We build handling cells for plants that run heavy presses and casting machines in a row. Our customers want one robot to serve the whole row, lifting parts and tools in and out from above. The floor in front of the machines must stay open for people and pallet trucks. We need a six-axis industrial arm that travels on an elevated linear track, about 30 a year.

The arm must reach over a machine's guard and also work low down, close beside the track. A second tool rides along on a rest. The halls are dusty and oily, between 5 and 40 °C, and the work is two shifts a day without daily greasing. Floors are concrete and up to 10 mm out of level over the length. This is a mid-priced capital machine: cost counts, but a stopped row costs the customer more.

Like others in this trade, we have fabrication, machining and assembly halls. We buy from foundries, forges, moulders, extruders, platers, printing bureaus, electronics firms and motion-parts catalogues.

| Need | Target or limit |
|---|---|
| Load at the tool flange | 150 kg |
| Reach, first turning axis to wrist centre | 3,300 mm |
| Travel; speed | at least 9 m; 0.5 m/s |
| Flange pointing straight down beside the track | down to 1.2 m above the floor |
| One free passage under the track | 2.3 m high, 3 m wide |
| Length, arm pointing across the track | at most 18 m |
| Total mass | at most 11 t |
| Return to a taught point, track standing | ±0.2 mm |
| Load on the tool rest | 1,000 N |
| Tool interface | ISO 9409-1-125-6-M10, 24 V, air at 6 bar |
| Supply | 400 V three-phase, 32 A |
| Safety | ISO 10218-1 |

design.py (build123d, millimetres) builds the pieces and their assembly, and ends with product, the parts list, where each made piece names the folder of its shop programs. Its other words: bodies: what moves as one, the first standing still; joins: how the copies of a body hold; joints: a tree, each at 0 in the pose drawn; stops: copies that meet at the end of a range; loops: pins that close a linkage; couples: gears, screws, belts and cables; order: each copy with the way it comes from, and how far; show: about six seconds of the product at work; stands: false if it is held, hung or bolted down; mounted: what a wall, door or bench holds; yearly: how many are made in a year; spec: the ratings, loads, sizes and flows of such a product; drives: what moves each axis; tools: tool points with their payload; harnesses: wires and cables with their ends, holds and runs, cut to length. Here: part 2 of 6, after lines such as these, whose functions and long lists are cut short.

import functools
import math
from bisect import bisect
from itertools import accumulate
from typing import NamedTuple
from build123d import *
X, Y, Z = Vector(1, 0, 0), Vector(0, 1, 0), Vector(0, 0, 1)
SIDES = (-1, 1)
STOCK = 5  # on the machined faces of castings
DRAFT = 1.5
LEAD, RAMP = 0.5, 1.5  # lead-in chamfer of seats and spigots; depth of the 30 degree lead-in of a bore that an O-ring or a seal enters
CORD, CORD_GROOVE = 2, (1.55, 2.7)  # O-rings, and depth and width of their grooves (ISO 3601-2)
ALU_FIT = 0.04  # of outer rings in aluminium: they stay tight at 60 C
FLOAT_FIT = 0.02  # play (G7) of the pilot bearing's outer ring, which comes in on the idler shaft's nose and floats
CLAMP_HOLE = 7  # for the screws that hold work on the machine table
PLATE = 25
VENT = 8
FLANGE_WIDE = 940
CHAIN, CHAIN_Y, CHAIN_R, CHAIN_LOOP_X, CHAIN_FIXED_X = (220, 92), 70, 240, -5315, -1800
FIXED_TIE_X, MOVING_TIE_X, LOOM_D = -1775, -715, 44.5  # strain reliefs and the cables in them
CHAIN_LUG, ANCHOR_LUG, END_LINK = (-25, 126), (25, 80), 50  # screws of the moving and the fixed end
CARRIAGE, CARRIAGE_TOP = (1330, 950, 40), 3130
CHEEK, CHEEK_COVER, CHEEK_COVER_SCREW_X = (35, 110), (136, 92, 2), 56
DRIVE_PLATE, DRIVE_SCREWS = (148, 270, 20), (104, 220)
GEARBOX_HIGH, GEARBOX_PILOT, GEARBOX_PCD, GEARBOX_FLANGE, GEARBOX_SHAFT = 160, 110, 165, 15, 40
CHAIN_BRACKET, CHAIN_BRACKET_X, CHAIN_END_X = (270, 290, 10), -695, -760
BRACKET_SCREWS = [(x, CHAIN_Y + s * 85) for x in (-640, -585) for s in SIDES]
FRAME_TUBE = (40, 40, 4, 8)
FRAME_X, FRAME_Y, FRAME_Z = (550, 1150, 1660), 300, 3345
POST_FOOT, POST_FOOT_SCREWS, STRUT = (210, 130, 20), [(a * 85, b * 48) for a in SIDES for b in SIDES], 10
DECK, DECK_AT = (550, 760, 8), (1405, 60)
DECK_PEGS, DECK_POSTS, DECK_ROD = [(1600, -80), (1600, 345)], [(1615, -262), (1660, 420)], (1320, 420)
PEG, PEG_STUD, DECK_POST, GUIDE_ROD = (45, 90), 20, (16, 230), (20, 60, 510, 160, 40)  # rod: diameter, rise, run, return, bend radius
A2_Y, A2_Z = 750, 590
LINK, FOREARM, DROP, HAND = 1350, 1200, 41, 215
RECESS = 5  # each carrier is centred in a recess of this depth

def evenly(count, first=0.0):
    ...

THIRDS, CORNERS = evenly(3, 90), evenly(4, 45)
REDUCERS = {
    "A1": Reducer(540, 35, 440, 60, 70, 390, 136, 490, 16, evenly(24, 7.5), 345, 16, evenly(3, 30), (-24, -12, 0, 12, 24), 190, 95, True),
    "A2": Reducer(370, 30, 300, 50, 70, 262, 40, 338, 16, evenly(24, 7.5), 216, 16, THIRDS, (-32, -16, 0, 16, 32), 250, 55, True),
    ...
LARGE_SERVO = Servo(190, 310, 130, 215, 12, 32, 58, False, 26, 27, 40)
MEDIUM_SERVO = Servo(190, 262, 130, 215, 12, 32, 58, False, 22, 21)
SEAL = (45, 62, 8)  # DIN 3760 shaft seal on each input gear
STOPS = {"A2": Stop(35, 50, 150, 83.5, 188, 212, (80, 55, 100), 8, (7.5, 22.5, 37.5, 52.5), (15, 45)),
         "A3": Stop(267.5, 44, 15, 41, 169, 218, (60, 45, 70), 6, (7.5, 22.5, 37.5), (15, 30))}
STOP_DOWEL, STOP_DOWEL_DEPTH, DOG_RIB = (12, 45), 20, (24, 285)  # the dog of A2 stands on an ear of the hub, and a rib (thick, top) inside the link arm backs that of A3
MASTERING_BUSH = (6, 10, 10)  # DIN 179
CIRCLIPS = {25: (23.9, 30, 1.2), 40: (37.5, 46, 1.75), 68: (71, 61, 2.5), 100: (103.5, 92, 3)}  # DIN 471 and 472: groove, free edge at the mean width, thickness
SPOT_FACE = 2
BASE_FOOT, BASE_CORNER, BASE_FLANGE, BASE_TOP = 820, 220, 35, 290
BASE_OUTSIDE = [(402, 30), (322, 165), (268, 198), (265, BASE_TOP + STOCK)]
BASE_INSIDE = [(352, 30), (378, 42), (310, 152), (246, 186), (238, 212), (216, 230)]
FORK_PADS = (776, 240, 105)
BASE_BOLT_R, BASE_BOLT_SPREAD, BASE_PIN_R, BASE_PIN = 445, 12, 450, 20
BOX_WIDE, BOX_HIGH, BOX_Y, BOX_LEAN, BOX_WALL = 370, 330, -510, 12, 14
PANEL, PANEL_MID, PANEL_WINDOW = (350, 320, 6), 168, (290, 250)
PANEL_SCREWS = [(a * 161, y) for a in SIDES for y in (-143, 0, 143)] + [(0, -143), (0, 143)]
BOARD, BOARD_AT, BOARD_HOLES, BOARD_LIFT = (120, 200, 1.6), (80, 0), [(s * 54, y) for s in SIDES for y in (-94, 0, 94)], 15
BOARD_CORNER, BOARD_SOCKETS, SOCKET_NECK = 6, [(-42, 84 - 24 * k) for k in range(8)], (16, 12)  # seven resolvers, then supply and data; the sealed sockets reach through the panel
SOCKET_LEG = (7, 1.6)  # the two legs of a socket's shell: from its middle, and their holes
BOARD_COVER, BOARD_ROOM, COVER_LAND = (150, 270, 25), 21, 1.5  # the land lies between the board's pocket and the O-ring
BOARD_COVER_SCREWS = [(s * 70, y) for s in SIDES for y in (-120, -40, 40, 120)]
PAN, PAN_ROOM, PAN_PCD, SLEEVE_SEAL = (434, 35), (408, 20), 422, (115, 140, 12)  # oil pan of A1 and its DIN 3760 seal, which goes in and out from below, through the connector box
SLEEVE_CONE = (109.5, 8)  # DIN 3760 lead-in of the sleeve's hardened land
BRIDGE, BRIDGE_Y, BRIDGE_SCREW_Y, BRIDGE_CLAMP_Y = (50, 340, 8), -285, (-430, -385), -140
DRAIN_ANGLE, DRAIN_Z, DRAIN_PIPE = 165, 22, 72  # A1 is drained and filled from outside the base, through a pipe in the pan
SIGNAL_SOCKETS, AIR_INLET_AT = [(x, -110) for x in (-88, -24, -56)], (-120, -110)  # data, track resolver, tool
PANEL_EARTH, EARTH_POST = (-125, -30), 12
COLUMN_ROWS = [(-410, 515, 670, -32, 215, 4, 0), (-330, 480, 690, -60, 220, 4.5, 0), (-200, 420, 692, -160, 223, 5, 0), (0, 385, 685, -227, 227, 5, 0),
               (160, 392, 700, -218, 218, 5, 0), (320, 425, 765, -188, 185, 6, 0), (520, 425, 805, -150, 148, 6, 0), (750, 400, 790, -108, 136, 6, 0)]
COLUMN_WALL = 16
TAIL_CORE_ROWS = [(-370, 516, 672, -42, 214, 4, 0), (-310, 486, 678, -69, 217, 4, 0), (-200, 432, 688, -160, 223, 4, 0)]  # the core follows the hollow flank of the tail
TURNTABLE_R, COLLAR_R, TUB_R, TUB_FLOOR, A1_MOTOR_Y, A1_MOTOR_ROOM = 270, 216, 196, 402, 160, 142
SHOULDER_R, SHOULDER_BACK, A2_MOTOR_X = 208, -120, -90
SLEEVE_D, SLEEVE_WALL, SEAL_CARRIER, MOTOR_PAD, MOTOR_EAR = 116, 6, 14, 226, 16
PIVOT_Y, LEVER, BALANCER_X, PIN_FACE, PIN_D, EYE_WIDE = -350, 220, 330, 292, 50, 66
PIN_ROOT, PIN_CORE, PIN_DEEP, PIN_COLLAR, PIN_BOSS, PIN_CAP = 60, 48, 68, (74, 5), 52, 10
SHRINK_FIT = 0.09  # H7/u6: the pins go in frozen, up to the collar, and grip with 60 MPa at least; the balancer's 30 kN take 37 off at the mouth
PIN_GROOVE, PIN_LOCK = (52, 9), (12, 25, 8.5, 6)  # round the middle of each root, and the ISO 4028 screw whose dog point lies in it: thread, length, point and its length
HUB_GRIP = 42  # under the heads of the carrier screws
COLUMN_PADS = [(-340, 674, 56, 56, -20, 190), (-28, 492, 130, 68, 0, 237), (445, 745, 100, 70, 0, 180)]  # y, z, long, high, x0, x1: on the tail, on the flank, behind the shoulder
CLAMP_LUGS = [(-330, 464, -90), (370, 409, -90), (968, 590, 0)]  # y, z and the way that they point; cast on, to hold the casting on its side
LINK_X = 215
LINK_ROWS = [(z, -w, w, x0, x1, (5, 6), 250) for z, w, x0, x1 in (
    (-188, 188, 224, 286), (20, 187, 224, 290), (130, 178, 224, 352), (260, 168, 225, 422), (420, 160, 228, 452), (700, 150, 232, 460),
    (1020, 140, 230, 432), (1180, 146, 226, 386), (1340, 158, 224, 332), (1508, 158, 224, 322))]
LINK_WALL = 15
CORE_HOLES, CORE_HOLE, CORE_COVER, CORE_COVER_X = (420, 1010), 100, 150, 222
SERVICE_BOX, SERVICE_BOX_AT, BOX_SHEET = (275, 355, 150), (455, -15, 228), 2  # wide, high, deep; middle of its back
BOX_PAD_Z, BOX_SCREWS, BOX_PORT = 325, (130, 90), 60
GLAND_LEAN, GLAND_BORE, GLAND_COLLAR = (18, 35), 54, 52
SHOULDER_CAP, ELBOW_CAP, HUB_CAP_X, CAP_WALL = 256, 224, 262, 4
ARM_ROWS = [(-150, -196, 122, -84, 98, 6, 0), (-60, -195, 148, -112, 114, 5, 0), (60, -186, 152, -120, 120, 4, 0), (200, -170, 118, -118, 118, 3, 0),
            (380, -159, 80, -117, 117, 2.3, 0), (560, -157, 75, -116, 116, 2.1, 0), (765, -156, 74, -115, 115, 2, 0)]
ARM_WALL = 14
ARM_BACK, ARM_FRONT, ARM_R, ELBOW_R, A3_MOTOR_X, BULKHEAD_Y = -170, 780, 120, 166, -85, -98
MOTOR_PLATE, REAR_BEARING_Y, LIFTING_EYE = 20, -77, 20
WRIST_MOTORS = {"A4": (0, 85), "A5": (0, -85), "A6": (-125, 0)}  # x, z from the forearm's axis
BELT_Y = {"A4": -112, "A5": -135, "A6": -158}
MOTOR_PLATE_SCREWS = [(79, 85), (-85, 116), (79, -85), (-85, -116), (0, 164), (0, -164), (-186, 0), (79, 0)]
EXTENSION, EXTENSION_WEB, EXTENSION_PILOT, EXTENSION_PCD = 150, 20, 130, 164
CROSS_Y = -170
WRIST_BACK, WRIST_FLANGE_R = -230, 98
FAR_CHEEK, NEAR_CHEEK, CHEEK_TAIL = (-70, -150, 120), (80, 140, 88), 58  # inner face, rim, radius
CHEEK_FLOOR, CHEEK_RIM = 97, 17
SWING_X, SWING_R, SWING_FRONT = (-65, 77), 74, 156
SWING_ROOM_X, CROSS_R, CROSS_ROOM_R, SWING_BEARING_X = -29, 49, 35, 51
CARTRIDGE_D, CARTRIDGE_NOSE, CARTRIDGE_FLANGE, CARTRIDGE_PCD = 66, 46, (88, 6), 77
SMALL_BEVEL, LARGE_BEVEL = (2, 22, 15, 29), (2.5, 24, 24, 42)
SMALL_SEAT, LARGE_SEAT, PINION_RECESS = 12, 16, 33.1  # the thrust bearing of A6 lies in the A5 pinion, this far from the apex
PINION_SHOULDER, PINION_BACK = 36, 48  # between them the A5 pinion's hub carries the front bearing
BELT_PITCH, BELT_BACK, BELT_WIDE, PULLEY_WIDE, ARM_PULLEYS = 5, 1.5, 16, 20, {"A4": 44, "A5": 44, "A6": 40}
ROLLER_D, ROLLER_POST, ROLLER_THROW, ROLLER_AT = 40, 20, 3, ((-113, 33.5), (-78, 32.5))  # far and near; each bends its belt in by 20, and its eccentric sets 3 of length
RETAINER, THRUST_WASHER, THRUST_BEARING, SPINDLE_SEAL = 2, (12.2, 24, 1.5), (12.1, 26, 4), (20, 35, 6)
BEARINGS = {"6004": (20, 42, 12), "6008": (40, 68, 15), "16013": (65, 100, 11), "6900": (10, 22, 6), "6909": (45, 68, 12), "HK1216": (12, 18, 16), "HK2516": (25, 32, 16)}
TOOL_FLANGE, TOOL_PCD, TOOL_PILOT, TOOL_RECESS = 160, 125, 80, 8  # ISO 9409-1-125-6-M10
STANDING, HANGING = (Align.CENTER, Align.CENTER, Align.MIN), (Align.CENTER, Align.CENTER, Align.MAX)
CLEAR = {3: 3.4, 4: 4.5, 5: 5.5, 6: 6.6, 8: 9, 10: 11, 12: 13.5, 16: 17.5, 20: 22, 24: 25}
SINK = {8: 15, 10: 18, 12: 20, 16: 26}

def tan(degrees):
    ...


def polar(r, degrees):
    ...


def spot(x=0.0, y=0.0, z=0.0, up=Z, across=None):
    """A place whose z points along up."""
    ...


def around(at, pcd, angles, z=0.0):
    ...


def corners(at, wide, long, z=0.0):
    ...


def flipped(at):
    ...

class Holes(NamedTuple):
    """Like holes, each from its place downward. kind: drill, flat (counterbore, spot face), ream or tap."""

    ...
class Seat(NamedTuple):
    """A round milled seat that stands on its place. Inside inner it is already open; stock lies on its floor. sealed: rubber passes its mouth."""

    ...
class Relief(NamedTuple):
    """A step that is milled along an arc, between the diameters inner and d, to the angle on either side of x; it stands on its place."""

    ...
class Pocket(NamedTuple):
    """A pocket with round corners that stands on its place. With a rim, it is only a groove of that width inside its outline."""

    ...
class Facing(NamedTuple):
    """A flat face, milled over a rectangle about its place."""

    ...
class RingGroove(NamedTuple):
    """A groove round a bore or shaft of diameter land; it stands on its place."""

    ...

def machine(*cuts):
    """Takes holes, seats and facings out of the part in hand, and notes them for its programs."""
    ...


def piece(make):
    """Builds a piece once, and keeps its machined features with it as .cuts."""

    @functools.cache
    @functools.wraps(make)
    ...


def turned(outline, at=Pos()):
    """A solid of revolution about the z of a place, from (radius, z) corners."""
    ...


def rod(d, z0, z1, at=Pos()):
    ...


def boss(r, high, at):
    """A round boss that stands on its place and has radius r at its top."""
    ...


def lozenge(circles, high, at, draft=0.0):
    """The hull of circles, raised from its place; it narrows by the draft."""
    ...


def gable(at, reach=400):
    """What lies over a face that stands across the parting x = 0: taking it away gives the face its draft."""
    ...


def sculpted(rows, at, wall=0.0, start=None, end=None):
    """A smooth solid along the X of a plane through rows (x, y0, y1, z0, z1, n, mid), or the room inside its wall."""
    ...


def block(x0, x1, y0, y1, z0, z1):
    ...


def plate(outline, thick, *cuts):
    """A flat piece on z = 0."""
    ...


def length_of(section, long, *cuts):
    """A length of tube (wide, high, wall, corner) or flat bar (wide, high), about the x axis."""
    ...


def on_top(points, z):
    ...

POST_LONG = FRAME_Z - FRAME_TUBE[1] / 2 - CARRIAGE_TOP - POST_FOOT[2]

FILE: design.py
@piece
def make_drive_plate():
    top = spot(z=DRIVE_PLATE[2])
    with BuildSketch() as outline:
        RectangleRounded(*DRIVE_PLATE[:2], 10)
        Circle(GEARBOX_PILOT / 2 - 3, mode=Mode.SUBTRACT)
    return plate(outline.sketch, DRIVE_PLATE[2], Seat(spot(z=-1), GEARBOX_PILOT, DRIVE_PLATE[2] + 1, GEARBOX_PILOT - 6, fit=True),
                 Holes(corners(top, *DRIVE_SCREWS), 14.5, DRIVE_PLATE[2]),  # wide, to set the backlash
                 Holes(around(top, GEARBOX_PCD, CORNERS), 10, DRIVE_PLATE[2], "tap"))


@piece
def make_chain_bracket():
    long, wide, thick = CHAIN_BRACKET
    with BuildSketch() as outline:
        RectangleRounded(long, wide, 10)
        with Locations((CHAIN_END_X - CHAIN_BRACKET_X - 40, 0)):  # the chain's end lies in this fork
            RectangleRounded(100, CHAIN[0] + 4, 6, mode=Mode.SUBTRACT)
        with Locations(*[(MOVING_TIE_X - CHAIN_BRACKET_X, s * LOOM_D / 2) for s in SIDES]):
            SlotOverall(24, 10, mode=Mode.SUBTRACT)
        with Locations(*[(x - CHAIN_BRACKET_X, y - CHAIN_Y) for x, y in BRACKET_SCREWS]):
            Circle(CLEAR[12] / 2, mode=Mode.SUBTRACT)
    return plate(outline.sketch, thick, Holes(on_top([(CHAIN_END_X + CHAIN_LUG[0] - CHAIN_BRACKET_X, s * CHAIN_LUG[1]) for s in SIDES], thick), 6, thick, "tap"))


@piece
def make_post_foot():
    with BuildSketch() as outline:
        RectangleRounded(*POST_FOOT[:2], 8)
    return plate(outline.sketch, POST_FOOT[2], Holes(on_top([*POST_FOOT_SCREWS, (0, 0)], POST_FOOT[2]), CLEAR[12], POST_FOOT[2]))


def frame_tube(long):
    return length_of(FRAME_TUBE, long, Holes([spot(z=-FRAME_TUBE[1] / 2, up=-Z)], VENT, FRAME_TUBE[2]))


@piece
def make_frame_post():
    return length_of(FRAME_TUBE, POST_LONG)


@piece
def make_frame_side():
    return length_of(FRAME_TUBE, FRAME_X[2] - FRAME_X[0] + FRAME_TUBE[0])


@piece
def make_frame_cross():
    return frame_tube(2 * FRAME_Y - FRAME_TUBE[0])


@piece
def make_frame_middle():
    return frame_tube(FRAME_X[1] - FRAME_X[0] - FRAME_TUBE[0])


@piece
def make_frame_strut():
    """Its heel is welded on to the post's foot."""
    half, long, heel = FRAME_TUBE[0] / 2, FRAME_X[2] - FRAME_X[0], CARRIAGE_TOP + POST_FOOT[2] - FRAME_Z
    with BuildSketch() as outline:
        Polygon((-half + 5, heel), (POST_FOOT[0] / 2 - 12, heel), (long + half - 5, -38), (long + half - 5, 10), (long - 150, 10), (-half + 5, heel + 80), align=None)
    return plate(outline.sketch, STRUT)


@piece
def make_deck():
    local = lambda points: on_top([(x - DECK_AT[0], y - DECK_AT[1]) for x, y in points], DECK[2])
    with BuildSketch() as outline:
        RectangleRounded(*DECK[:2], 15)
    return plate(outline.sketch, DECK[2], Holes(local(DECK_PEGS + DECK_POSTS), CLEAR[10], DECK[2]), Holes(local([DECK_ROD]), GUIDE_ROD[0], DECK[2]),
                 Holes(on_top([(x, y) for x in (-180, 130) for y in (-290, 40, 170)], DECK[2]), CLEAR[12], DECK[2]))


@piece
def make_deck_peg():
    d, high = PEG
    with BuildPart() as peg:
        Cylinder(d / 2, high, align=STANDING)
        chamfer(peg.edges().sort_by(Axis.Z)[-1], 10)
        add(turned([(0, 0), (4, 0), (4, -2), (5, -2), (5, 1 - PEG_STUD), (4, -PEG_STUD), (0, -PEG_STUD)]))  # M10 with its relief
    return peg.part


@piece
def make_deck_post():
    d, high = DECK_POST
    with BuildPart() as post:
        Cylinder(d / 2, high, align=STANDING)
        machine(Holes([spot(z=high), spot(up=-Z)], 10, 20, "tap", True))
    return post.part


@piece
def make_guide_rod():
    d, rise, run, back, radius = GUIDE_ROD
    with BuildPart() as guide:
        with BuildLine():
            FilletPolyline((0, 0, -DECK[2]), (0, 0, rise), (-run, 0, rise), (-run, -back, rise), radius=radius)
        with BuildSketch(Plane.XY.offset(-DECK[2])):
            Circle(d / 2)
        sweep()
    return guide.part


# ---------------------------------------------------------------- arm castings

R1, R2, R3, R4, R5, R6 = REDUCERS.values()
A1_SEAT = spot(z=BASE_TOP)
A2_SEAT = spot(LINK_X + RECESS - R2.high, A2_Y, A2_Z, X)
A3_SEAT = spot(LINK_X + RECESS - R3.high, up=X)
A4_SEAT = spot(0, ARM_FRONT + EXTENSION, -DROP, Y)
A5_SEAT = spot(SWING_X[0] + RECESS - R5.high, up=X)
A6_SEAT = spot(0, SWING_FRONT, 0, Y)
A1_FACE = BASE_TOP + R1.high
A1_MOTOR = spot(0, A1_MOTOR_Y, TUB_FLOOR + 22)
A2_MOTOR = spot(A2_MOTOR_X, A2_Y, A2_Z, -X)
A3_MOTOR = spot(A3_MOTOR_X, up=-X)
A1_SEAL, A2_SEAL, A3_SEAL = spot(0, A1_MOTOR_Y, A1_FACE + SEAL_CARRIER - SEAL[2]), A2_MOTOR * Pos(0, 0, -14), spot(84, up=X)
PANEL_SEAT = Pos(0, BOX_Y) * Rot(90 - BOX_LEAN, 0, 0) * Pos(0, PANEL_MID)
BASE_BOLTS = [polar(BASE_BOLT_R, a + s * BASE_BOLT_SPREAD) for a in CORNERS for s in SIDES]
BASE_PINS = [polar(BASE_PIN_R, a) for a in CORNERS[::2]]
CYLINDER_PIN, ROD_PIN = spot(PIN_FACE, PIVOT_Y, A2_Z, X), spot(PIN_FACE, -LEVER, 0, X)
SLEEVE_SEAT = spot(z=TUB_FLOOR)
A1_GRIP = HUB_GRIP - SPOT_FACE
TAIL_THREADS = on_top([(x, COLUMN_PADS[0][0]) for x in (45, 165)], COLUMN_PADS[0][1] + COLUMN_PADS[0][3] / 2)
A1_PLUG = spot(0, -110, A1_FACE + A1_GRIP)  # vent and level
TUB_CLAMP, SIDE_CLAMP, REAR_CLAMP, FRONT_CLAMP = spot(-100, -10, TUB_FLOOR), spot(-205, -170, 590, -X), spot(60, -408.5, 590, -Y), spot(215, 246, 462, X)
LINK_PLANE = Plane((0, 0, 0), Z, X)
BOX_PAD = spot(*SERVICE_BOX_AT[:2], BOX_PAD_Z, X)
LOWER_GLAND = Pos(372, -85, 195) * Rot(0, 180 - GLAND_LEAN[0], 0) * Pos(0, 0, GLAND_COLLAR)
UPPER_GLANDS = [Pos(368, y, 1168) * Rot(0, GLAND_LEAN[1], 0) * Pos(0, 0, GLAND_COLLAR) for y in (-22, 74)]
HUB_PLUG = Pos(30, 40)
HUB_CAPS = (spot(HUB_CAP_X, up=X), SHOULDER_CAP), (spot(HUB_CAP_X, 0, LINK, X), ELBOW_CAP)
DOG_TIPS = [spot(stop.tip, 0, z, X) * Rot(0, 0, stop.dog) * Pos(stop.r) for z, stop in zip((0, LINK), STOPS.values())]
SPARE_HOLDER = spot(431, 0, 1040, X)
ARM_REAR = spot(0, ARM_BACK, -DROP, -Y)
ARM_NOSE = spot(0, ARM_FRONT, -DROP, Y)
FRONT_STAND = spot(0, SPOT_FACE - ARM_R, 45, -Y, Z)  # on the arm extension
ARM_CLAMP, TOOL_CLAMP, TUBE_STAND = spot(0, 255, 116), spot(0, 370, 94), spot(0, 530, 88, across=Y)
MOTOR_CLAMP = spot(-122, 175, 30, -X)
LINK_EARTH = BOX_PAD * Pos(-BOX_SCREWS[0] / 2)


def radial(r, angle, z):
    return Rot(0, 0, angle) * spot(r, 0, z, X)


# Each gear room has a port at its top, to fill and vent, and one at its bottom, to drain; the plugs in the link arm's hubs show the level. Thread, pitch, wall, places
PORTS = {"Rotating column": (16, 1.5, 32, [spot(15, A2_Y, A2_Z + s * SHOULDER_R, Z * s) for s in SIDES]), "Arm housing": (16, 1.5, 43, [spot(107, 0, s * (ELBOW_R + 1), Z * s) for s in SIDES]),
         "Wrist housing": (10, 1, 20, [spot(0, CROSS_Y, s * CROSS_R, Z * s) for s in SIDES]), "Swing body": (10, 1, 40, [spot(20, 0, s * SWING_R, Z * s) for s in SIDES])}
# At the mastering position of an axis two hardened bushes, one on each of its links, lie in one plane and take the two pins of the gauge
MASTERING = {"Joint flange": [spot(FLANGE_WIDE / 2, 130, PLATE / 2, X)], "Carriage cheek": [spot(300, -CHEEK[0] / 2, -35, -Y)],
             "Base": [radial(267, 135, 260)], "Rotating column": [radial(TURNTABLE_R, 135, 378), spot(110, A2_Y + SHOULDER_R - 3, A2_Z, Y)],
             "Link arm": [spot(250, 188, 0, Y), spot(250, 0, LINK + 157)], "Arm housing": [spot(145, 0, ELBOW_R)], "Arm extension": [spot(0, 2 - ARM_R, 108, -Y)],
             "Wrist housing": [spot(0, WRIST_BACK + 14, WRIST_FLANGE_R), spot(90, 0, -NEAR_CHEEK[2], -Z)],
             "Swing body": [spot(60, 0, -SWING_R, -Z), spot(0, SWING_FRONT - 11, 84)], "Tool flange": [spot(0, -TOOL_FLANGE / 2, 8, -Y)]}
# Threads for the dog and the stops that limit A1 to the range of a cell (ISO 10218-1)
A1_DOG_SEATS, A1_STOP_SEATS = [radial(TURNTABLE_R, a, 378) for a in (105, 120)], [radial(267, a, 270) for a in (0, 15, 165, 180)]


def ports(name):
    m, pitch, wall, places = PORTS[name]
    return Holes(places, m, m, "tap", True, pitch), Holes(places, 0.75 * m, wall)


def mastering_seats(name):
    return Holes(MASTERING[name], MASTERING_BUSH[1], MASTERING_BUSH[2] + 3, "ream", True)


def case_holes(r, at):
    return Holes(around(at, r.pcd, r.angles), r.m, 2.25 * r.m, "tap", True)


def hub_holes(r, at):
    """Holes for the screws of a carrier whose face lies at the place."""
    return Holes([flipped(p) for p in around(at, r.out_pcd, r.out_angles)], CLEAR[r.out_m], HUB_GRIP)


def motor_seat(s, at, deep, hole, thread):
    return (Seat(at, s.pcd + 41, deep, hole, STOCK), Seat(at * Pos(0, 0, -4), s.pilot, 4, hole, fit=True), Holes(around(at, s.pcd, CORNERS), s.m, thread, "tap", True))


def stud_seats(*places):
    """Threads for the stems of hose clamps."""
    return Holes([at * Pos(0, 0, 1) for at in places], 12, 23, "tap", True)


def pin_lock(at, r):
    """A place behind the middle of a pin's root, which looks away from it."""
    return at * spot(-r, 0, -PIN_DEEP / 2, -X)


def pin_seat(at, boss_r, through=0):
    """Face, bore and locking thread for a balancer pin. A bore that goes through is made from behind."""
    floor, deep = (flipped(at * Pos(0, 0, 1)), through + 1) if through else (at * Pos(0, 0, -PIN_DEEP - 1), PIN_DEEP + 1)
    return (Holes([at * Pos(0, 0, STOCK + 2)], PIN_CORE + 2, (through or 20) + STOCK + 2), Seat(at, 124, STOCK + 1, PIN_CORE), Seat(floor, PIN_ROOT, deep, PIN_CORE, fit=True),
            Holes([pin_lock(at, boss_r)], PIN_LOCK[0], boss_r - PIN_ROOT / 2 + 1, "tap"))


def bearing_seat(size, at, deep, cored, sealed=False):
    """The seat of a ball bearing that stands on the place, with the groove for the circlip over it."""
    _, outside, wide = BEARINGS[size]
    groove, _, thick = CIRCLIPS[outside]
    return Seat(at, outside - ALU_FIT, deep, cored, fit=True, sealed=sealed), RingGroove(at * Pos(0, 0, wide), groove, thick + 0.15, outside)


def box_outline(inset, z0, z1, front):
    """The connector box behind the base, or a room inside it."""
    wires = []
    for z in (z0, z1):
        back = BOX_Y + z * tan(BOX_LEAN) + inset * 1.6
        face = Face.make_rect(BOX_WIDE + 2 * (BOX_HIGH - z) * tan(DRAFT) - 2 * inset, front - back)
        wires.append(Pos(0, (front + back) / 2, z) * face.fillet_2d(10, face.vertices()).outer_wire())
    return Solid.make_loft(wires, True)


@functools.cache
def base_skin():
    with BuildPart() as skin:
        with BuildSketch(Plane.XY.offset(-STOCK)):
            RectangleRounded(BASE_FOOT, BASE_FOOT, BASE_CORNER)
        extrude(amount=BASE_FLANGE + STOCK, taper=3)
        add(box_outline(0, -STOCK, BOX_HIGH, -215))
        add(turned([(0, BASE_TOP - 20), (280, BASE_TOP - 20), (286, 340), (0, 340)]), mode=Mode.SUBTRACT)
        add(turned([(0, 30), *BASE_OUTSIDE, (0, BASE_TOP + STOCK)]))
        with BuildSketch(Plane.XY.offset(30)):  # pads for the fork-lift pockets
            RectangleRounded(*FORK_PADS[:2], 12)
        extrude(amount=FORK_PADS[2], taper=3)
    return skin.part


@functools.cache
def base_room():
    with BuildPart() as room:
        add(turned([(0, -60), (347, -60), (350, -STOCK), *BASE_INSIDE, (213, 350), (0, 350)]))
        add(box_outline(BOX_WALL, 22, BOX_HIGH - BOX_WALL, -200) - turned([(0, 190), (280, 190), (300, 250), (304, 340), (0, 340)]))
        with BuildSketch(PANEL_SEAT * Pos(0, 0, -40)):
            RectangleRounded(*PANEL_WINDOW, 20)
        extrude(amount=90)
    return room.part


@piece
def make_base():
    with BuildPart() as base:
        add(base_skin())
        add(base_room(), mode=Mode.SUBTRACT)
        machine(Facing(spot(0, -55, 0, -Z), BASE_FOOT + 20, 950, STOCK + 1),
                Holes([spot(x, y, 0, -Z) for x, y in BASE_BOLTS], CLEAR[24], BASE_FLANGE),
                Holes([spot(x, y, 0, -Z) for x, y in BASE_PINS], BASE_PIN, BASE_FLANGE, "ream"),
                Seat(A1_SEAT, R1.d + 6, STOCK + 1, 420), Seat(A1_SEAT * Pos(0, 0, -68), R1.body, 68, 424, fit=True), case_holes(R1, A1_SEAT),
                Holes([spot(0, y, 0, -Z) for y in BRIDGE_SCREW_Y], 8, 22, "tap"),
                Holes([PANEL_SEAT * Pos(*p) for p in PANEL_SCREWS], 6, 11, "tap", True), *[Seat(spot(x, y, BASE_FLANGE - SPOT_FACE), 48, 2 * SPOT_FACE) for x, y in BASE_BOLTS],
                Holes([radial(270, DRAIN_ANGLE, BASE_TOP - R1.spigot - PAN[1] + DRAIN_Z)], 18, 52), mastering_seats("Base"), Holes(A1_STOP_SEATS, 16, 28, "tap", True))
    return base.part


COLUMN_FOOT = A1_FACE - RECESS - STOCK
SHOULDER = spot(0, A2_Y, A2_Z, X)
TUB = ((0, 0, TUB_R), (0, A1_MOTOR_Y, A1_MOTOR_ROOM))


@functools.cache
def column_skin():
    face = A2_SEAT.position.X + STOCK
    with BuildPart() as skin:
        add(turned([(0, COLUMN_FOOT), (TURNTABLE_R, COLUMN_FOOT), (TURNTABLE_R, 398), (TURNTABLE_R - 8, 408), (COLLAR_R + 14, 420), (COLLAR_R, 440), (COLLAR_R - 4, 545), (0, 545)]))
        add(sculpted(COLUMN_ROWS, Plane.YZ, start=(30, "flat")))
        add(gable(spot(0, COLUMN_ROWS[0][0] + 0.5, A2_Z, -Y)), mode=Mode.SUBTRACT)
        add(turned([(0, SHOULDER_BACK), (SHOULDER_R - 10, SHOULDER_BACK), (SHOULDER_R - 3, SHOULDER_BACK + 7), (SHOULDER_R, 0), (SHOULDER_R - 4, face - 12), (SHOULDER_R - 14, face), (0, face)], SHOULDER))
        add(boss(PIN_BOSS, PIN_FACE + STOCK - 150, spot(150, PIVOT_Y, A2_Z, X)))
        add(lozenge([(*polar(LARGE_SERVO.pcd / 2, a), MOTOR_EAR + 2) for a in CORNERS[:2]], 40, spot(0, A1_MOTOR_Y, TUB_FLOOR - 2)))  # the A1 motor's front ears stand on the turntable
        for y, z, long, high, *ends in COLUMN_PADS:
            outline = [(a * (long / 2 - 14), b * (high / 2 - 14), 14) for a, b in ((-1, -1), (1, -1), (1, 1), (-1, 1))]
            add([lozenge(outline, x, spot(0, y, z, X), DRAFT) for x in ends if x])
        for y, z, _ in CLAMP_LUGS:
            add(turned([(0, -15), (32, -15), (34, 0), (32, 15), (0, 15)], spot(0, y, z, X)))
        for clamp in (SIDE_CLAMP, FRONT_CLAMP):
            add(boss(24, 60, clamp * Pos(0, 0, -60)))
        add(turned([(0, A2_MOTOR_X - STOCK), (170, A2_MOTOR_X - STOCK), (180, A2_MOTOR_X - 16), (184, -200), (0, -200)], SHOULDER), mode=Mode.SUBTRACT)
    return skin.part


def shoulder_room():
    """The oil room of the A2 reducer."""
    return turned([(0, -55), (130, -55), (178, -25), (178, 55), (143, 92), (144, 160), (140, 230), (0, 230)], SHOULDER)

@functools.cache
def column_room():
    with BuildPart() as room:
        add(sculpted([*TAIL_CORE_ROWS, *COLUMN_ROWS[3:-1], (625, 416, 802, -131, 140, 6, 0)], Plane.YZ, COLUMN_WALL))
        add([lozenge(((0, 0, TURNTABLE_R), (0, A1_MOTOR_Y, A1_MOTOR_ROOM + 30)), 145, spot(z=300)), rod(2 * SHOULDER_R - 20, -200, 200, SHOULDER)], mode=Mode.SUBTRACT)
        add(block(125, PIN_FACE, PIVOT_Y - 40, -150, A2_Z - 9, A2_Z + 9), mode=Mode.SUBTRACT)  # rib behind the balancer's pin
        add(rod(PIN_CORE, -115, -16, CYLINDER_PIN))
        add(lozenge(TUB, 420, spot(z=TUB_FLOOR)))
        add(gable(spot(z=825)), mode=Mode.SUBTRACT)
        ears = [lozenge([(*polar(LARGE_SERVO.pcd / 2, b), MOTOR_EAR) for b in (a, a + 180)], 30 + STOCK, A1_MOTOR * Pos(0, 0, -30)) for a in CORNERS[:2]]
        add(rod(170, -30, STOCK, A1_MOTOR) + ears - (rod(300, -1, STOCK, A1_MOTOR) - rod(MOTOR_PAD, -1, STOCK, A1_MOTOR)), mode=Mode.SUBTRACT)
        add([rod(2 * TURNTABLE_R, 290, COLUMN_FOOT), rod(SLEEVE_D - 10, 290, 440), rod(LARGE_SERVO.pilot - 10, 290, 440, Pos(0, A1_MOTOR_Y))])
        add(gable(spot(z=295, up=-Z)), mode=Mode.SUBTRACT)
    return room.part


@piece
def make_rotating_column():
    under = spot(z=A1_FACE, up=-Z)
    with BuildPart() as column:
        add(column_skin())
        add([column_room(), shoulder_room()], mode=Mode.SUBTRACT)
        machine(Seat(under * Pos(0, 0, RECESS), 2 * TURNTABLE_R + 10, STOCK, 90), Seat(under, R1.carrier, RECESS, 90, fit=True),
                Seat(under * Pos(0, 0, -HUB_GRIP - 2), SLEEVE_D, HUB_GRIP + 2, SLEEVE_D - 12, fit=True),
                Seat(spot(0, A1_MOTOR_Y, A1_FACE + 72, -Z), LARGE_SERVO.pilot, 72 + RECESS, LARGE_SERVO.pilot - 12),
                Seat(A1_MOTOR, MOTOR_PAD + 2, STOCK + 1), Holes(around(A1_MOTOR, LARGE_SERVO.pcd, CORNERS), LARGE_SERVO.m, 26, "tap", True),
                hub_holes(R1, spot(z=A1_FACE)), Holes([flipped(A1_PLUG * Pos(0, 0, -HUB_GRIP))], 16, HUB_GRIP, "tap", fine=1.5),
                Seat(A2_SEAT, 2 * SHOULDER_R, STOCK + 1, 280), Seat(A2_SEAT * Pos(0, 0, -52), R2.body, 52, 284, fit=True), case_holes(R2, A2_SEAT),
                Holes([A2_MOTOR * Pos(0, 0, STOCK)], 50, 42), *motor_seat(LARGE_SERVO, A2_MOTOR, STOCK + 1, 48, 20), Seat(A2_SEAL, SEAL[1], 10, 50, fit=True),
                Holes([*around(SLEEVE_SEAT, R1.out_pcd, R1.out_angles), A1_PLUG * Pos(0, 0, SPOT_FACE)], SINK[16], SPOT_FACE, "flat", True),
                *ports("Rotating column"), mastering_seats("Rotating column"), Holes(A1_DOG_SEATS, 16, 28, "tap", True),
                *pin_seat(CYLINDER_PIN, PIN_BOSS + 2), stud_seats(TUB_CLAMP, SIDE_CLAMP, REAR_CLAMP, FRONT_CLAMP), Holes(TAIL_THREADS, 16, 22, "tap", True),
                Holes([p for y, z, a in CLAMP_LUGS for p in around(spot(15, y, z, X), 36, (a - 40, a + 40))], CLAMP_HOLE, 30))
    return column.part


@functools.cache
def link_form():
    return sculpted(LINK_ROWS, LINK_PLANE, start=(188, "z"), end=(158, "z"))


@functools.cache
def link_skin():
    parting = LINK_ROWS[0][6]
    lever = ((-LEVER, 0, PIN_BOSS + 8), (-90, 0, 105))
    ear = [(*polar(r, STOPS["A2"].dog), half) for r, half in ((130, 70), (STOPS["A2"].r + 12, 46))]
    with BuildPart() as skin:
        add(link_form())
        for z, r in ((0, 160), (LINK, 130)):
            add(boss(r, parting - LINK_X + STOCK, spot(parting, 0, z, -X)))
        for z in CORE_HOLES:
            add(boss(CORE_COVER / 2 + 4, parting - CORE_COVER_X + STOCK, spot(parting, 0, z, -X)))
        for outline in (lever, ear):
            add(lozenge(outline, 30, spot(parting, up=X), 8) + lozenge(outline, -22, spot(parting, up=X), 8))
        add([boss(PIN_BOSS, PIN_FACE + STOCK - parting, spot(parting, -LEVER, 0, X)), boss(PIN_BOSS, parting - LINK_X, spot(parting, -LEVER, 0, -X))])
        for stop, tip in zip(STOPS.values(), DOG_TIPS):
            outline = [(a * (stop.pad[0] / 2 - 8), b * (stop.dog_wide / 2 - 9), 8) for a, b in ((-1, -1), (1, -1), (1, 1), (-1, 1))]
            add(lozenge(outline, parting - stop.tip, tip, -DRAFT))
        with BuildSketch(BOX_PAD * Pos(0, 0, -100)):
            RectangleRounded(176, 136, 22)
        extrude(amount=100 + STOCK, taper=3)
        for seat, d in HUB_CAPS:
            add([boss(d / 2, 120, flipped(seat * Pos(0, 0, 120 + STOCK))), boss(76, 20, seat * Pos(0, 0, LINK_X + RECESS - HUB_CAP_X - 18))], mode=Mode.SUBTRACT)
    return skin.part


@functools.cache
def link_room():
    with BuildPart() as room:
        add(sculpted([(100, -180, 180, 226, 330, 5, 250), *LINK_ROWS[3:8], (1270, -150, 150, 226, 350, 5, 250)], LINK_PLANE, LINK_WALL))
        add([rod(d + 46, -60, 200, seat) for seat, d in HUB_CAPS], mode=Mode.SUBTRACT)
        add(Pos(0, 0, DOG_TIPS[1].position.Z) * block(LINK_X, DOG_RIB[1], -200, 200, -DOG_RIB[0] / 2, DOG_RIB[0] / 2), mode=Mode.SUBTRACT)
        for z in CORE_HOLES:
            add(boss(CORE_HOLE / 2, 120, spot(290, 0, z, -X)))
    return room.part


@piece
def make_link_arm():
    with BuildPart() as link:
        add(link_skin())
        add(link_room(), mode=Mode.SUBTRACT)
        for z, r, rim in ((0, R2, 328), (LINK, R3, 270)):
            face = spot(LINK_X + RECESS, 0, z, X)
            machine(Seat(spot(LINK_X, 0, z, -X), rim, STOCK + 1, 150), Seat(flipped(face), r.carrier, RECESS, 150, fit=True), hub_holes(r, face),
                    Holes([flipped(face * HUB_PLUG)], 16, HUB_GRIP, "tap", fine=1.5))
        for z in CORE_HOLES:
            cover = spot(CORE_COVER_X, 0, z, -X)
            machine(Seat(cover, CORE_COVER + 16, STOCK + 1, 80), Holes(around(cover, CORE_COVER - 20, CORNERS), 6, 12, "tap", True))
        machine(*[Seat(seat, d, STOCK + 1) for seat, d in HUB_CAPS], Holes([seat for seat, _ in HUB_CAPS], 8, 18, "tap", True), mastering_seats("Link arm"))
        machine(*pin_seat(ROD_PIN, PIN_BOSS + 8, PIN_FACE - LINK_X), Facing(BOX_PAD, 180, 140, STOCK + 1), Holes(corners(BOX_PAD, *BOX_SCREWS), 8, 16, "tap", True),
                Holes([BOX_PAD * Pos(0, 0, STOCK)], 50, 60), Holes([SPARE_HOLDER], 10, 26, "tap"), Holes([LINK_EARTH], 6, 10, "tap", True))
        machine(Holes([LOWER_GLAND, *UPPER_GLANDS], GLAND_BORE, 88))
    return link.part


def rear_outline(large, small):
    """Circles round the three wrist motors, seen from behind."""
    return tuple((*WRIST_MOTORS[a], r) for a, r in (("A4", large), ("A6", small), ("A5", large)))


@functools.cache
def arm_skin():
    elbow, face = spot(up=X), A3_SEAT.position.X + STOCK
    with BuildPart() as skin:
        add(lozenge(rear_outline(93, 75), 48 + STOCK, ARM_REAR * Pos(0, 0, -48)))
        add(gable(spot(0, ARM_BACK + 46, 0, Y)), mode=Mode.SUBTRACT)
        add(sculpted(ARM_ROWS, Plane.YZ))
        add(turned([(0, -50), (ARM_R - 12, -50), (ARM_R, -30), (ARM_R, STOCK), (0, STOCK)], ARM_NOSE))
        add(turned([(0, -90), (126, -90), (ELBOW_R - 12, -30), (ELBOW_R + 3, 0), (ELBOW_R - 1, face), (0, face)], elbow))
        for y, z in ((-128, 140), (195, 138)):  # lifting lugs
            add(turned([(0, -22), (30, -22), (32, 0), (30, 22), (0, 22)], spot(0, y, z, X)))
        for clamp in (ARM_CLAMP, TOOL_CLAMP, TUBE_STAND, MOTOR_CLAMP):
            add(turned([(0, -30), (25, -30), (24, -4), (17, -1), (0, 0.5)], clamp))
        add(turned([(0, 94), (120, 94), (126, 100), (128, face + 1), (0, face + 1)], elbow), mode=Mode.SUBTRACT)
        add(turned([(0, A3_MOTOR_X - 4), (119, A3_MOTOR_X - 4), (123, -140), (0, -140)], elbow), mode=Mode.SUBTRACT)
    return skin.part


@functools.cache
def arm_room():
    with BuildPart() as room:
        with BuildSketch(spot(0, REAR_BEARING_Y + 5, -15, Y)):
            with Locations((6, 0)):
                RectangleRounded(128, 290, 50)
        with BuildSketch(spot(0, 120, -20, Y)):
            with Locations((6, 0)):
                RectangleRounded(128, 280, 50)
        with BuildSketch(spot(0, 240, -32, Y)):
            with Locations((6, 0)):
                RectangleRounded(128, 200, 50)
        loft(ruled=True)
        add(sculpted([(160, -174, 128, -118, 118, 3, 0), *ARM_ROWS[4:6], (745, *ARM_ROWS[6][1:])], Plane.YZ, ARM_WALL))
        for clamp in (ARM_CLAMP, TOOL_CLAMP, TUBE_STAND, MOTOR_CLAMP):
            add(boss(20, 36, flipped(clamp)), mode=Mode.SUBTRACT)
        add([rod(EXTENSION_PILOT - 10, -50, 70, ARM_NOSE), rod(2 * ARM_R, STOCK, 70, ARM_NOSE)])
        add(rod(58, -110, 0, ARM_REAR))
        add([lozenge(rear_outline(64, 46), 85, ARM_REAR * Pos(0, 0, -26)), lozenge(rear_outline(93, 75), 55, ARM_REAR * Pos(0, 0, STOCK))])
        add(lozenge(rear_outline(52, 0)[::2], ARM_BACK - BULKHEAD_Y, ARM_REAR))
        add(gable(ARM_NOSE * Pos(0, 0, 65)), mode=Mode.SUBTRACT)
        add(gable(ARM_REAR * Pos(0, 0, 55)), mode=Mode.SUBTRACT)
    return room.part


@piece
def make_arm_housing():
    with BuildPart() as arm:
        add(arm_skin())
        add(arm_room(), mode=Mode.SUBTRACT)
        machine(Seat(A3_SEAT, 2 * ELBOW_R, STOCK + 1, 245), Seat(A3_SEAT * Pos(0, 0, -49), R3.body, 49, 250, fit=True), case_holes(R3, A3_SEAT),
                Holes([A3_SEAL * Pos(0, 0, 11)], 50, 27), Seat(A3_SEAL, SEAL[1], 10, 50, fit=True),
                Holes([spot(22, y, z, X) for y, z in ((-132, 150), (197, 146))], LIFTING_EYE, 44),
                Holes([A3_MOTOR * Pos(0, 0, 5)], 50, 34), *motor_seat(MEDIUM_SERVO, A3_MOTOR, 120, 48, 20),
                Facing(ARM_REAR * Pos(-54, 0), 310, 370, STOCK), *bearing_seat("6008", spot(0, REAR_BEARING_Y, -DROP, -Y), REAR_BEARING_Y - BULKHEAD_Y, 56),
                Holes([ARM_REAR * Pos(*p) for p in MOTOR_PLATE_SCREWS], 8, 20, "tap", True),
                Seat(ARM_NOSE, 2 * ARM_R + 10, 7, 110), Seat(ARM_NOSE * Pos(0, 0, -8), EXTENSION_PILOT, 8, 116, fit=True),
                Holes(around(ARM_NOSE, EXTENSION_PCD, evenly(12, 15)), 12, 24, "tap", True),
                stud_seats(ARM_CLAMP, TOOL_CLAMP, TUBE_STAND, MOTOR_CLAMP), *ports("Arm housing"), mastering_seats("Arm housing"))
    return arm.part


def cheek_outline(cheek, inset=0.0):
    return (CROSS_Y, 0, CHEEK_TAIL - inset * 0.7), (0, 0, cheek[2] - inset)


def cheek_screws(cheek):
    """Places on the rim of a wrist cheek."""
    _, rim, r = cheek
    up = X * math.copysign(1, rim)
    tail = CHEEK_TAIL - 7
    lean = math.degrees(math.asin((r - CHEEK_TAIL) / -CROSS_Y))
    points = [Vector(*polar(r - 9, a)) for a in (-90 - lean, -35, 35, 90 + lean)]
    points += [(Vector(CROSS_Y, 0) + Vector(*polar(tail, s * (90 + lean)))) * 0.7 + p * 0.3 for s, p in zip(SIDES, points[::3])]
    return [spot(rim, p.X, p.Y, up) for p in points]


@functools.cache
def wrist_skin():
    with BuildPart() as skin:
        add(turned([(0, -10), (WRIST_FLANGE_R, -10), (WRIST_FLANGE_R, 24), (WRIST_FLANGE_R - 16, 34), (0, 38)], spot(0, WRIST_BACK, 0, Y)))
        add(gable(spot(0, WRIST_BACK - 6, 0, -Y)), mode=Mode.SUBTRACT)
        add(rod(2 * CROSS_R, FAR_CHEEK[0] - 5, NEAR_CHEEK[0] + 5, spot(0, CROSS_Y, 0, X)))
        for cheek in (FAR_CHEEK, NEAR_CHEEK):
            inner, rim, _ = cheek
            way = math.copysign(1, rim)
            add(lozenge(cheek_outline(cheek), rim + 3 * way - inner, spot(inner, up=X), DRAFT))
            add(lozenge(cheek_outline(cheek, CHEEK_RIM), 70 * way, spot(way * (CHEEK_FLOOR + 3), up=X), -DRAFT), mode=Mode.SUBTRACT)
    return skin.part


@functools.cache
def wrist_room():
    r, end = CARTRIDGE_D / 2 - 2, CHEEK_FLOOR + 3
    cross = turned([(0, -end - 25), (r - 1, -end - 25), (r, -end), (r, -CARTRIDGE_NOSE), (CROSS_ROOM_R, 6 - CARTRIDGE_NOSE), (CROSS_ROOM_R, CARTRIDGE_NOSE - 6), (r, CARTRIDGE_NOSE),
                    (r, end), (r - 1, end + 25), (0, end + 25)], spot(0, CROSS_Y, 0, X))
    return [rod(R5.body - 8, -end, FAR_CHEEK[0], spot(up=X)), cross + rod(56, WRIST_BACK - 20, CROSS_Y, spot(up=Y))]


def cartridge_seat(at, deep, stock):
    """Spot face, bore and threads for a bearing cartridge whose flange lies on the place."""
    return (Seat(at, CARTRIDGE_FLANGE[0] + 2, stock, 48),
            Seat(at * Pos(0, 0, -deep), CARTRIDGE_D, deep, 48, fit=True, sealed=True), Holes(around(at, CARTRIDGE_PCD, CORNERS), 5, 11, "tap", True))


def pulley_d(teeth):
    return teeth * BELT_PITCH / math.pi - 1.22  # AT5, ISO 17396


ROLLER_SEATS = [spot(s * CHEEK_FLOOR, y - ROLLER_THROW, z, X * s) for s, (y, z) in zip(SIDES, ROLLER_AT)]


@piece
def make_wrist_housing():
    back = spot(0, WRIST_BACK + RECESS, 0, -Y)
    far = spot(-CHEEK_FLOOR, up=-X)
    outside, shoulder = BEARINGS["6909"][1], CROSS_Y - PINION_SHOULDER - back.position.Y
    with BuildPart() as wrist:
        add(wrist_skin())
        add(wrist_room(), mode=Mode.SUBTRACT)
        for cheek, roller, thread in zip((FAR_CHEEK, NEAR_CHEEK), ROLLER_SEATS, (14, 12)):
            up = X * math.copysign(1, cheek[1])
            machine(Facing(spot(cheek[1], -55, 0, up), 360, 2 * cheek[2] + 6, 4), Holes(cheek_screws(cheek), 5, 12, "tap", True),
                    *cartridge_seat(spot(up.X * CHEEK_FLOOR, CROSS_Y, 0, up), CHEEK_FLOOR - CARTRIDGE_NOSE + 6, 4),
                    Seat(roller, ROLLER_POST + 4, 4), Holes([roller], 6, thread, "tap", True))
        machine(Holes([spot(NEAR_CHEEK[1], up=X)], 48, NEAR_CHEEK[1] - NEAR_CHEEK[0] + 2, "flat"), *cartridge_seat(spot(CHEEK_FLOOR, up=X), 19, 4),
                Seat(far, R5.d + 3, 4, 148), Seat(far * Pos(0, 0, -29), R5.body, 29, 148, fit=True), Holes(around(far, R5.pcd, R5.angles), R5.m, 27, "tap"),
                Seat(back * Pos(0, 0, RECESS), 2 * WRIST_FLANGE_R + 8, 7, 48), Seat(back, R4.carrier, RECESS, 50, fit=True),
                Seat(back * Pos(0, 0, -42), outside - 3, 42, 54), Seat(back * Pos(0, 0, -shoulder), outside - ALU_FIT, shoulder, outside - 3.5, fit=True, sealed=True),
                Holes(around(back, R4.out_pcd, R4.out_angles), R4.out_m, 22, "tap", True), *ports("Wrist housing"), mastering_seats("Wrist housing"))
    return wrist.part


@functools.cache
def swing_skin():
    with BuildPart() as skin:
        add(rod(2 * SWING_R, SWING_X[0] - 10, SWING_X[1] + 10, spot(up=X)))
        add([gable(spot(x + s * STOCK, up=X * s, across=Z)) for x, s in zip(SWING_X, SIDES)], mode=Mode.SUBTRACT)
        add(turned([(0, 0), (62, 0), (62, 120), (67, 127), (84, 133), (84, SWING_FRONT + 10), (0, SWING_FRONT + 10)], spot(up=Y)))
        add(gable(spot(0, SWING_FRONT + STOCK, 0, Y, Z)), mode=Mode.SUBTRACT)
    return skin.part


@functools.cache
def swing_room():
    return rod(72, SWING_ROOM_X + 2, SWING_X[1] + 40, spot(up=X)) + rod(52, 0, SWING_FRONT + 40, spot(up=Y))


@piece
def make_swing_body():
    driven = spot(SWING_X[0] + RECESS, up=X)
    _, outside, _ = BEARINGS["16013"]
    _, pilot_d, pilot_wide = BEARINGS["6900"]
    pilot = spot(SWING_ROOM_X - pilot_wide, up=X)
    with BuildPart() as swing:
        add(swing_skin())
        add(swing_room(), mode=Mode.SUBTRACT)
        machine(Seat(spot(SWING_X[0], up=-X), 2 * SWING_R + 6, 6), Seat(flipped(driven), R5.carrier, RECESS, fit=True),
                Holes([flipped(p) for p in around(driven, R5.out_pcd, R5.out_angles)], R5.out_m, 19, "tap", True),
                Seat(spot(SWING_X[1], up=X), 2 * SWING_R + 6, 6, 66), *bearing_seat("16013", spot(SWING_BEARING_X, up=X), SWING_X[1] - SWING_BEARING_X, 68, True),
                Seat(spot(SWING_BEARING_X - 2, up=X), outside - 10, 2, 68), Seat(pilot * Pos(0, 0, -1), pilot_d + FLOAT_FIT, pilot_wide + 3, fit=True),
                Seat(A6_SEAT, 174, 7, 44), Seat(A6_SEAT * Pos(0, 0, -R6.spigot - 1), R6.body, R6.spigot + 1, 44, fit=True),
                *cartridge_seat(spot(0, CHEEK_FLOOR, 0, Y), CHEEK_FLOOR - CARTRIDGE_NOSE + 2, SWING_FRONT - R6.spigot - 1 - CHEEK_FLOOR),
                Holes(around(A6_SEAT, R6.pcd, R6.angles), R6.m, 29, "tap"), *ports("Swing body"), mastering_seats("Swing body"))
    return swing.part


# ---------------------------------------------------------------- other pieces of the arm

SLIP = 0.03  # play of pins and of hubs that slide on
PIN_TOP = PIN_COLLAR[1] + EYE_WIDE + 1
PAN_DRAIN = radial(PAN[0] / 2, DRAIN_ANGLE, DRAIN_Z)
SHAFTS = {"A4": (40, 32, BELT_Y["A4"] - PULLEY_WIDE / 2, FOREARM - 235, 70),  # outside, bore, back and front from A3, length of the front flat
          "A5": (25, 18, BELT_Y["A5"] - PULLEY_WIDE / 2, FOREARM + CROSS_Y - PINION_RECESS, PINION_BACK - PINION_RECESS),
          "A6": (12, 0, BELT_Y["A6"] - PULLEY_WIDE / 2, FOREARM + CROSS_Y - SMALL_BEVEL[2], SMALL_BEVEL[3] - SMALL_BEVEL[2])}
NESTED_BEARINGS = {"A4": "HK2516", "A5": "HK1216"}  # in a ground seat at each end of the tube
STEADIES = {"A4": ((25, 30, 25), 1), "A5": ((12, 16, 20), 2)}  # ISO 2795 bushes between them: A5 and A6 would whirl at 10,000 rpm, the three shafts as one at 5,300; they run at 4,100 at most
STEADY_GAP, STEADY_PLAY = 0.2, 0.06  # they are bonded into the drawn bore on a mandrel that lies in the two seats
SHAFT_CLIPS = {"A4": (REAR_BEARING_Y, REAR_BEARING_Y - BEARINGS["6008"][2] - CIRCLIPS[40][2]), "A5": (FOREARM + CROSS_Y - PINION_BACK - CIRCLIPS[25][2],)}
CARTRIDGE_TOP, CARTRIDGE_LIP, PULLEY_SEAT = CHEEK_FLOOR + CARTRIDGE_FLANGE[1], CARTRIDGE_NOSE + SPINDLE_SEAL[2] + 1, 14
HOLDER_BACK = CROSS_Y - WRIST_BACK - RECESS
HOLDER_GROOVE = (PINION_BACK + HOLDER_BACK) / 2
LIMITERS = {5: (5.3, 6.8, 4), 8: (8.4, 10.6, 6)}  # steel sleeves that take the screws' force in plastic covers
HOOD_AT, HOOD_LOCKS = [(-115, 60), (-35, 60)], on_top([(-32, 0), (32, 0)], 16)


def spigot_d(d):
    """What goes into an H7 bore of this size: the low limit of h7."""
    return d - round(0.03 + d / 20000, 2)


@piece
def make_connector_panel():
    top = lambda points: on_top(points, PANEL[2])
    with BuildSketch() as outline:
        RectangleRounded(*PANEL[:2], 8)
        with Locations(*PANEL_SCREWS):
            Circle(CLEAR[6] / 2, mode=Mode.SUBTRACT)
        with Locations(*HOOD_AT):
            RectangleRounded(36, 86, 3, mode=Mode.SUBTRACT)  # size 16B bulkhead housing, EN 175301-801
    return plate(outline.sketch, PANEL[2], Holes(top([*SIGNAL_SOCKETS, AIR_INLET_AT]), 16, PANEL[2], "tap", fine=1.5), Holes(top([PANEL_EARTH]), 6, PANEL[2], "tap"),
                 Holes([p for at in top(HOOD_AT) for p in corners(at, 32, 103)], 4, PANEL[2], "tap"), Holes([Pos(*BOARD_AT) * p for p in top(BOARD_HOLES)], 3, PANEL[2], "tap"),
                 Holes([Pos(*BOARD_AT) * p for p in top(BOARD_COVER_SCREWS)], 4, PANEL[2], "tap"), Holes(top([(BOARD_AT[0] - x, BOARD_AT[1] + y) for x, y in BOARD_SOCKETS]), SOCKET_NECK[0] + 0.5, PANEL[2]))


def round_board(gap):
    """Width, length and corner of an outline at a distance from the board's."""
    return BOARD[0] + 2 * gap, BOARD[1] + 2 * gap, BOARD_CORNER + gap


@piece
def make_board_cover():
    """Its rim lies on z = 0."""
    deep, wide = CORD_GROOVE
    with BuildSketch() as outline:
        Rectangle(*BOARD_COVER[:2])
    return plate(outline.sketch, BOARD_COVER[2], Pocket(spot(z=BOARD_ROOM, up=-Z), *round_board(1), BOARD_ROOM), Pocket(spot(z=deep, up=-Z), *round_board(1 + COVER_LAND + wide), deep, wide),
                 Holes(on_top(BOARD_COVER_SCREWS, BOARD_COVER[2]), CLEAR[4], BOARD_COVER[2]))


@piece
def make_resolver_board():
    with BuildSketch() as outline:
        RectangleRounded(*round_board(0))
        with Locations(*BOARD_HOLES):
            Circle(1.6, mode=Mode.SUBTRACT)
        with Locations(*[(x, y + s * SOCKET_LEG[0]) for x, y in BOARD_SOCKETS for s in SIDES]):
            Circle(SOCKET_LEG[1] / 2, mode=Mode.SUBTRACT)
    return plate(outline.sketch, BOARD[2])


@piece
def make_cable_sleeve():
    r, land, bore = spigot_d(SLEEVE_D) / 2, SLEEVE_SEAL[0] / 2, SLEEVE_D / 2 - SLEEVE_WALL
    tip, cone = SLEEVE_CONE
    end = BASE_TOP - R1.spigot - PAN[1] - 1 - cone - TUB_FLOOR
    with BuildPart() as sleeve:
        add(turned([(bore + 1.5, end), (tip / 2, end), (land, end + cone), (land, -44), (r, -40), (r, 0), (r + 5, 0), (r + 5, 6), (bore + 4, 6), (bore, 2), (bore, end + 3)]))
    return sleeve.part


@piece
def make_oil_pan():
    (d, thick), (room, deep) = PAN, PAN_ROOM
    hole = SLEEVE_SEAL[0] + 9
    with BuildSketch() as outline:
        Circle(d / 2)
        Circle(hole / 2, mode=Mode.SUBTRACT)
    return plate(outline.sketch, thick, Seat(spot(z=thick - deep), room, deep, hole), Seat(spot(z=SLEEVE_SEAL[2], up=-Z), *SLEEVE_SEAL[1:], hole - 4, fit=True, sealed=True),
                 Holes(around(spot(z=thick), PAN_PCD, evenly(12)), CLEAR[6], thick), Holes([PAN_DRAIN], 12, (d - room) / 2 + 1, "tap", fine=1.5))


@piece
def make_cable_bridge():
    wide, long, thick = BRIDGE
    with BuildSketch() as outline:
        RectangleRounded(wide, long, 10)
        with Locations(*[(0, y - BRIDGE_Y) for y in BRIDGE_SCREW_Y]):
            Circle(CLEAR[8] / 2, mode=Mode.SUBTRACT)
    return plate(outline.sketch, thick, Holes([spot(0, BRIDGE_CLAMP_Y - BRIDGE_Y, thick)], 8, thick, "tap"))


@piece
def make_seal_carrier():
    r, seat, floor = spigot_d(LARGE_SERVO.pilot) / 2, SEAL[1] / 2, SEAL_CARRIER - SEAL[2]
    with BuildPart() as carrier:
        add(turned([(25, 0), (r - LEAD, 0), (r, LEAD), (r, SEAL_CARRIER - 5), (r - 1, SEAL_CARRIER - 3), (r - 1, SEAL_CARRIER), (seat + LEAD, SEAL_CARRIER), (seat, SEAL_CARRIER - LEAD), (seat, floor), (25, floor)]))
    return carrier.part


@piece
def make_balancer_pin():
    root, r, (collar, high) = (PIN_ROOT + SHRINK_FIT) / 2, (PIN_D - SLIP) / 2, PIN_COLLAR
    with BuildPart() as pin:
        add(turned([(0, -PIN_DEEP), (root - 1, -PIN_DEEP), (root, 3 - PIN_DEEP), (root, 0), (collar / 2, 0), (collar / 2, high), (r, high), (r, PIN_TOP - 1), (r - 1, PIN_TOP), (0, PIN_TOP)]))
        machine(Holes([spot(z=PIN_TOP)], 12, 28, "tap", True), RingGroove(spot(z=-(PIN_DEEP + PIN_GROOVE[1]) / 2), *PIN_GROOVE, PIN_ROOT))
    return pin.part


def pin_cap(d):
    with BuildSketch() as outline:
        Circle(d / 2)
        Circle(CLEAR[12] / 2, mode=Mode.SUBTRACT)
    return plate(outline.sketch, PIN_CAP)


@piece
def make_cylinder_cap():
    return pin_cap(110)


@piece
def make_rod_cap():
    return pin_cap(80)


def both_ways(angles):
    return [s * a for s in SIDES for a in angles]


def pad_seats(stop):
    return [Rot(0, 0, s * stop.touch) * spot(stop.r, -s * (stop.dog_wide / 2 + stop.pad[2] + stop.m), stop.pad[1] / 2, Y * s) for s in SIDES]


def pad_screws(stop, at):
    return [at * Pos(s * stop.pad[0] / 4) for s in SIDES]

def axis_stop(axis):
    """Its foot lies on the reducer's flange, under some of its screws; outside the flange a deeper yoke carries the two pads. x is its middle line."""
    stop, r = STOPS[axis], REDUCERS[axis]
    wide, thick, _ = stop.pad
    step, ends, rim = LINK_X + RECESS - r.high + r.flange - stop.tip, stop.screws[-1] + 6, r.d / 2
    seat = pad_seats(stop)[1]
    heel, tip, back = [(seat * Pos(x, 0, z)).position for x, z in ((-wide / 2 - 3, 0), (wide / 2 + 3, 0), (wide / 2 + 3, -28))]
    side = [(rim - 8, 0), polar(rim - 8, math.degrees(math.atan2(heel.Y, heel.X)) + 6), *[(p.X, p.Y) for p in (heel, tip, back)], (max(back.X, rim + 36), 0.6 * back.Y * (back.X < rim + 36))]
    screws = around(spot(z=thick), r.pcd, both_ways(stop.screws))
    with BuildSketch() as outline:
        Circle(rim)
        Polygon((0, 0), polar(4 * rim, -ends), polar(4 * rim, ends), align=None, mode=Mode.INTERSECT)
        Polygon(*side[::-1], align=None)
        mirror(about=Plane.XZ)
        Circle(r.body / 2 + 1.5, mode=Mode.SUBTRACT)
    dowels = [flipped(p) for p in around(spot(z=step), r.pcd, both_ways(stop.dowels))]
    with BuildPart() as yoke:
        extrude(outline.sketch, thick, Z)
        machine(Relief(spot(z=step, up=-Z), r.d + 2, step, r.body, ends + 8), Holes(screws, CLEAR[r.m], thick - step), Holes(screws, SINK[r.m], r.m, "flat", True),
                Holes(around(spot(z=thick), r.pcd, both_ways(stop.dowels)), CLAMP_HOLE, thick),  # a drift reaches the dowels, which a shoulder keeps in
                Holes(dowels, STOP_DOWEL[0], STOP_DOWEL_DEPTH, "ream", True), Holes([p for at in pad_seats(stop) for p in pad_screws(stop, at)], stop.m, 2 * stop.m, "tap", True))
        with Locations(*[place * Pos(0, 0, -STOP_DOWEL_DEPTH) for place in dowels]):
            Cone(0, STOP_DOWEL[0] / 2 - 0.15, 0.3 * (STOP_DOWEL[0] - 0.3), align=HANGING, mode=Mode.SUBTRACT)
    return yoke.part


@piece
def make_a2_stop():
    return axis_stop("A2")
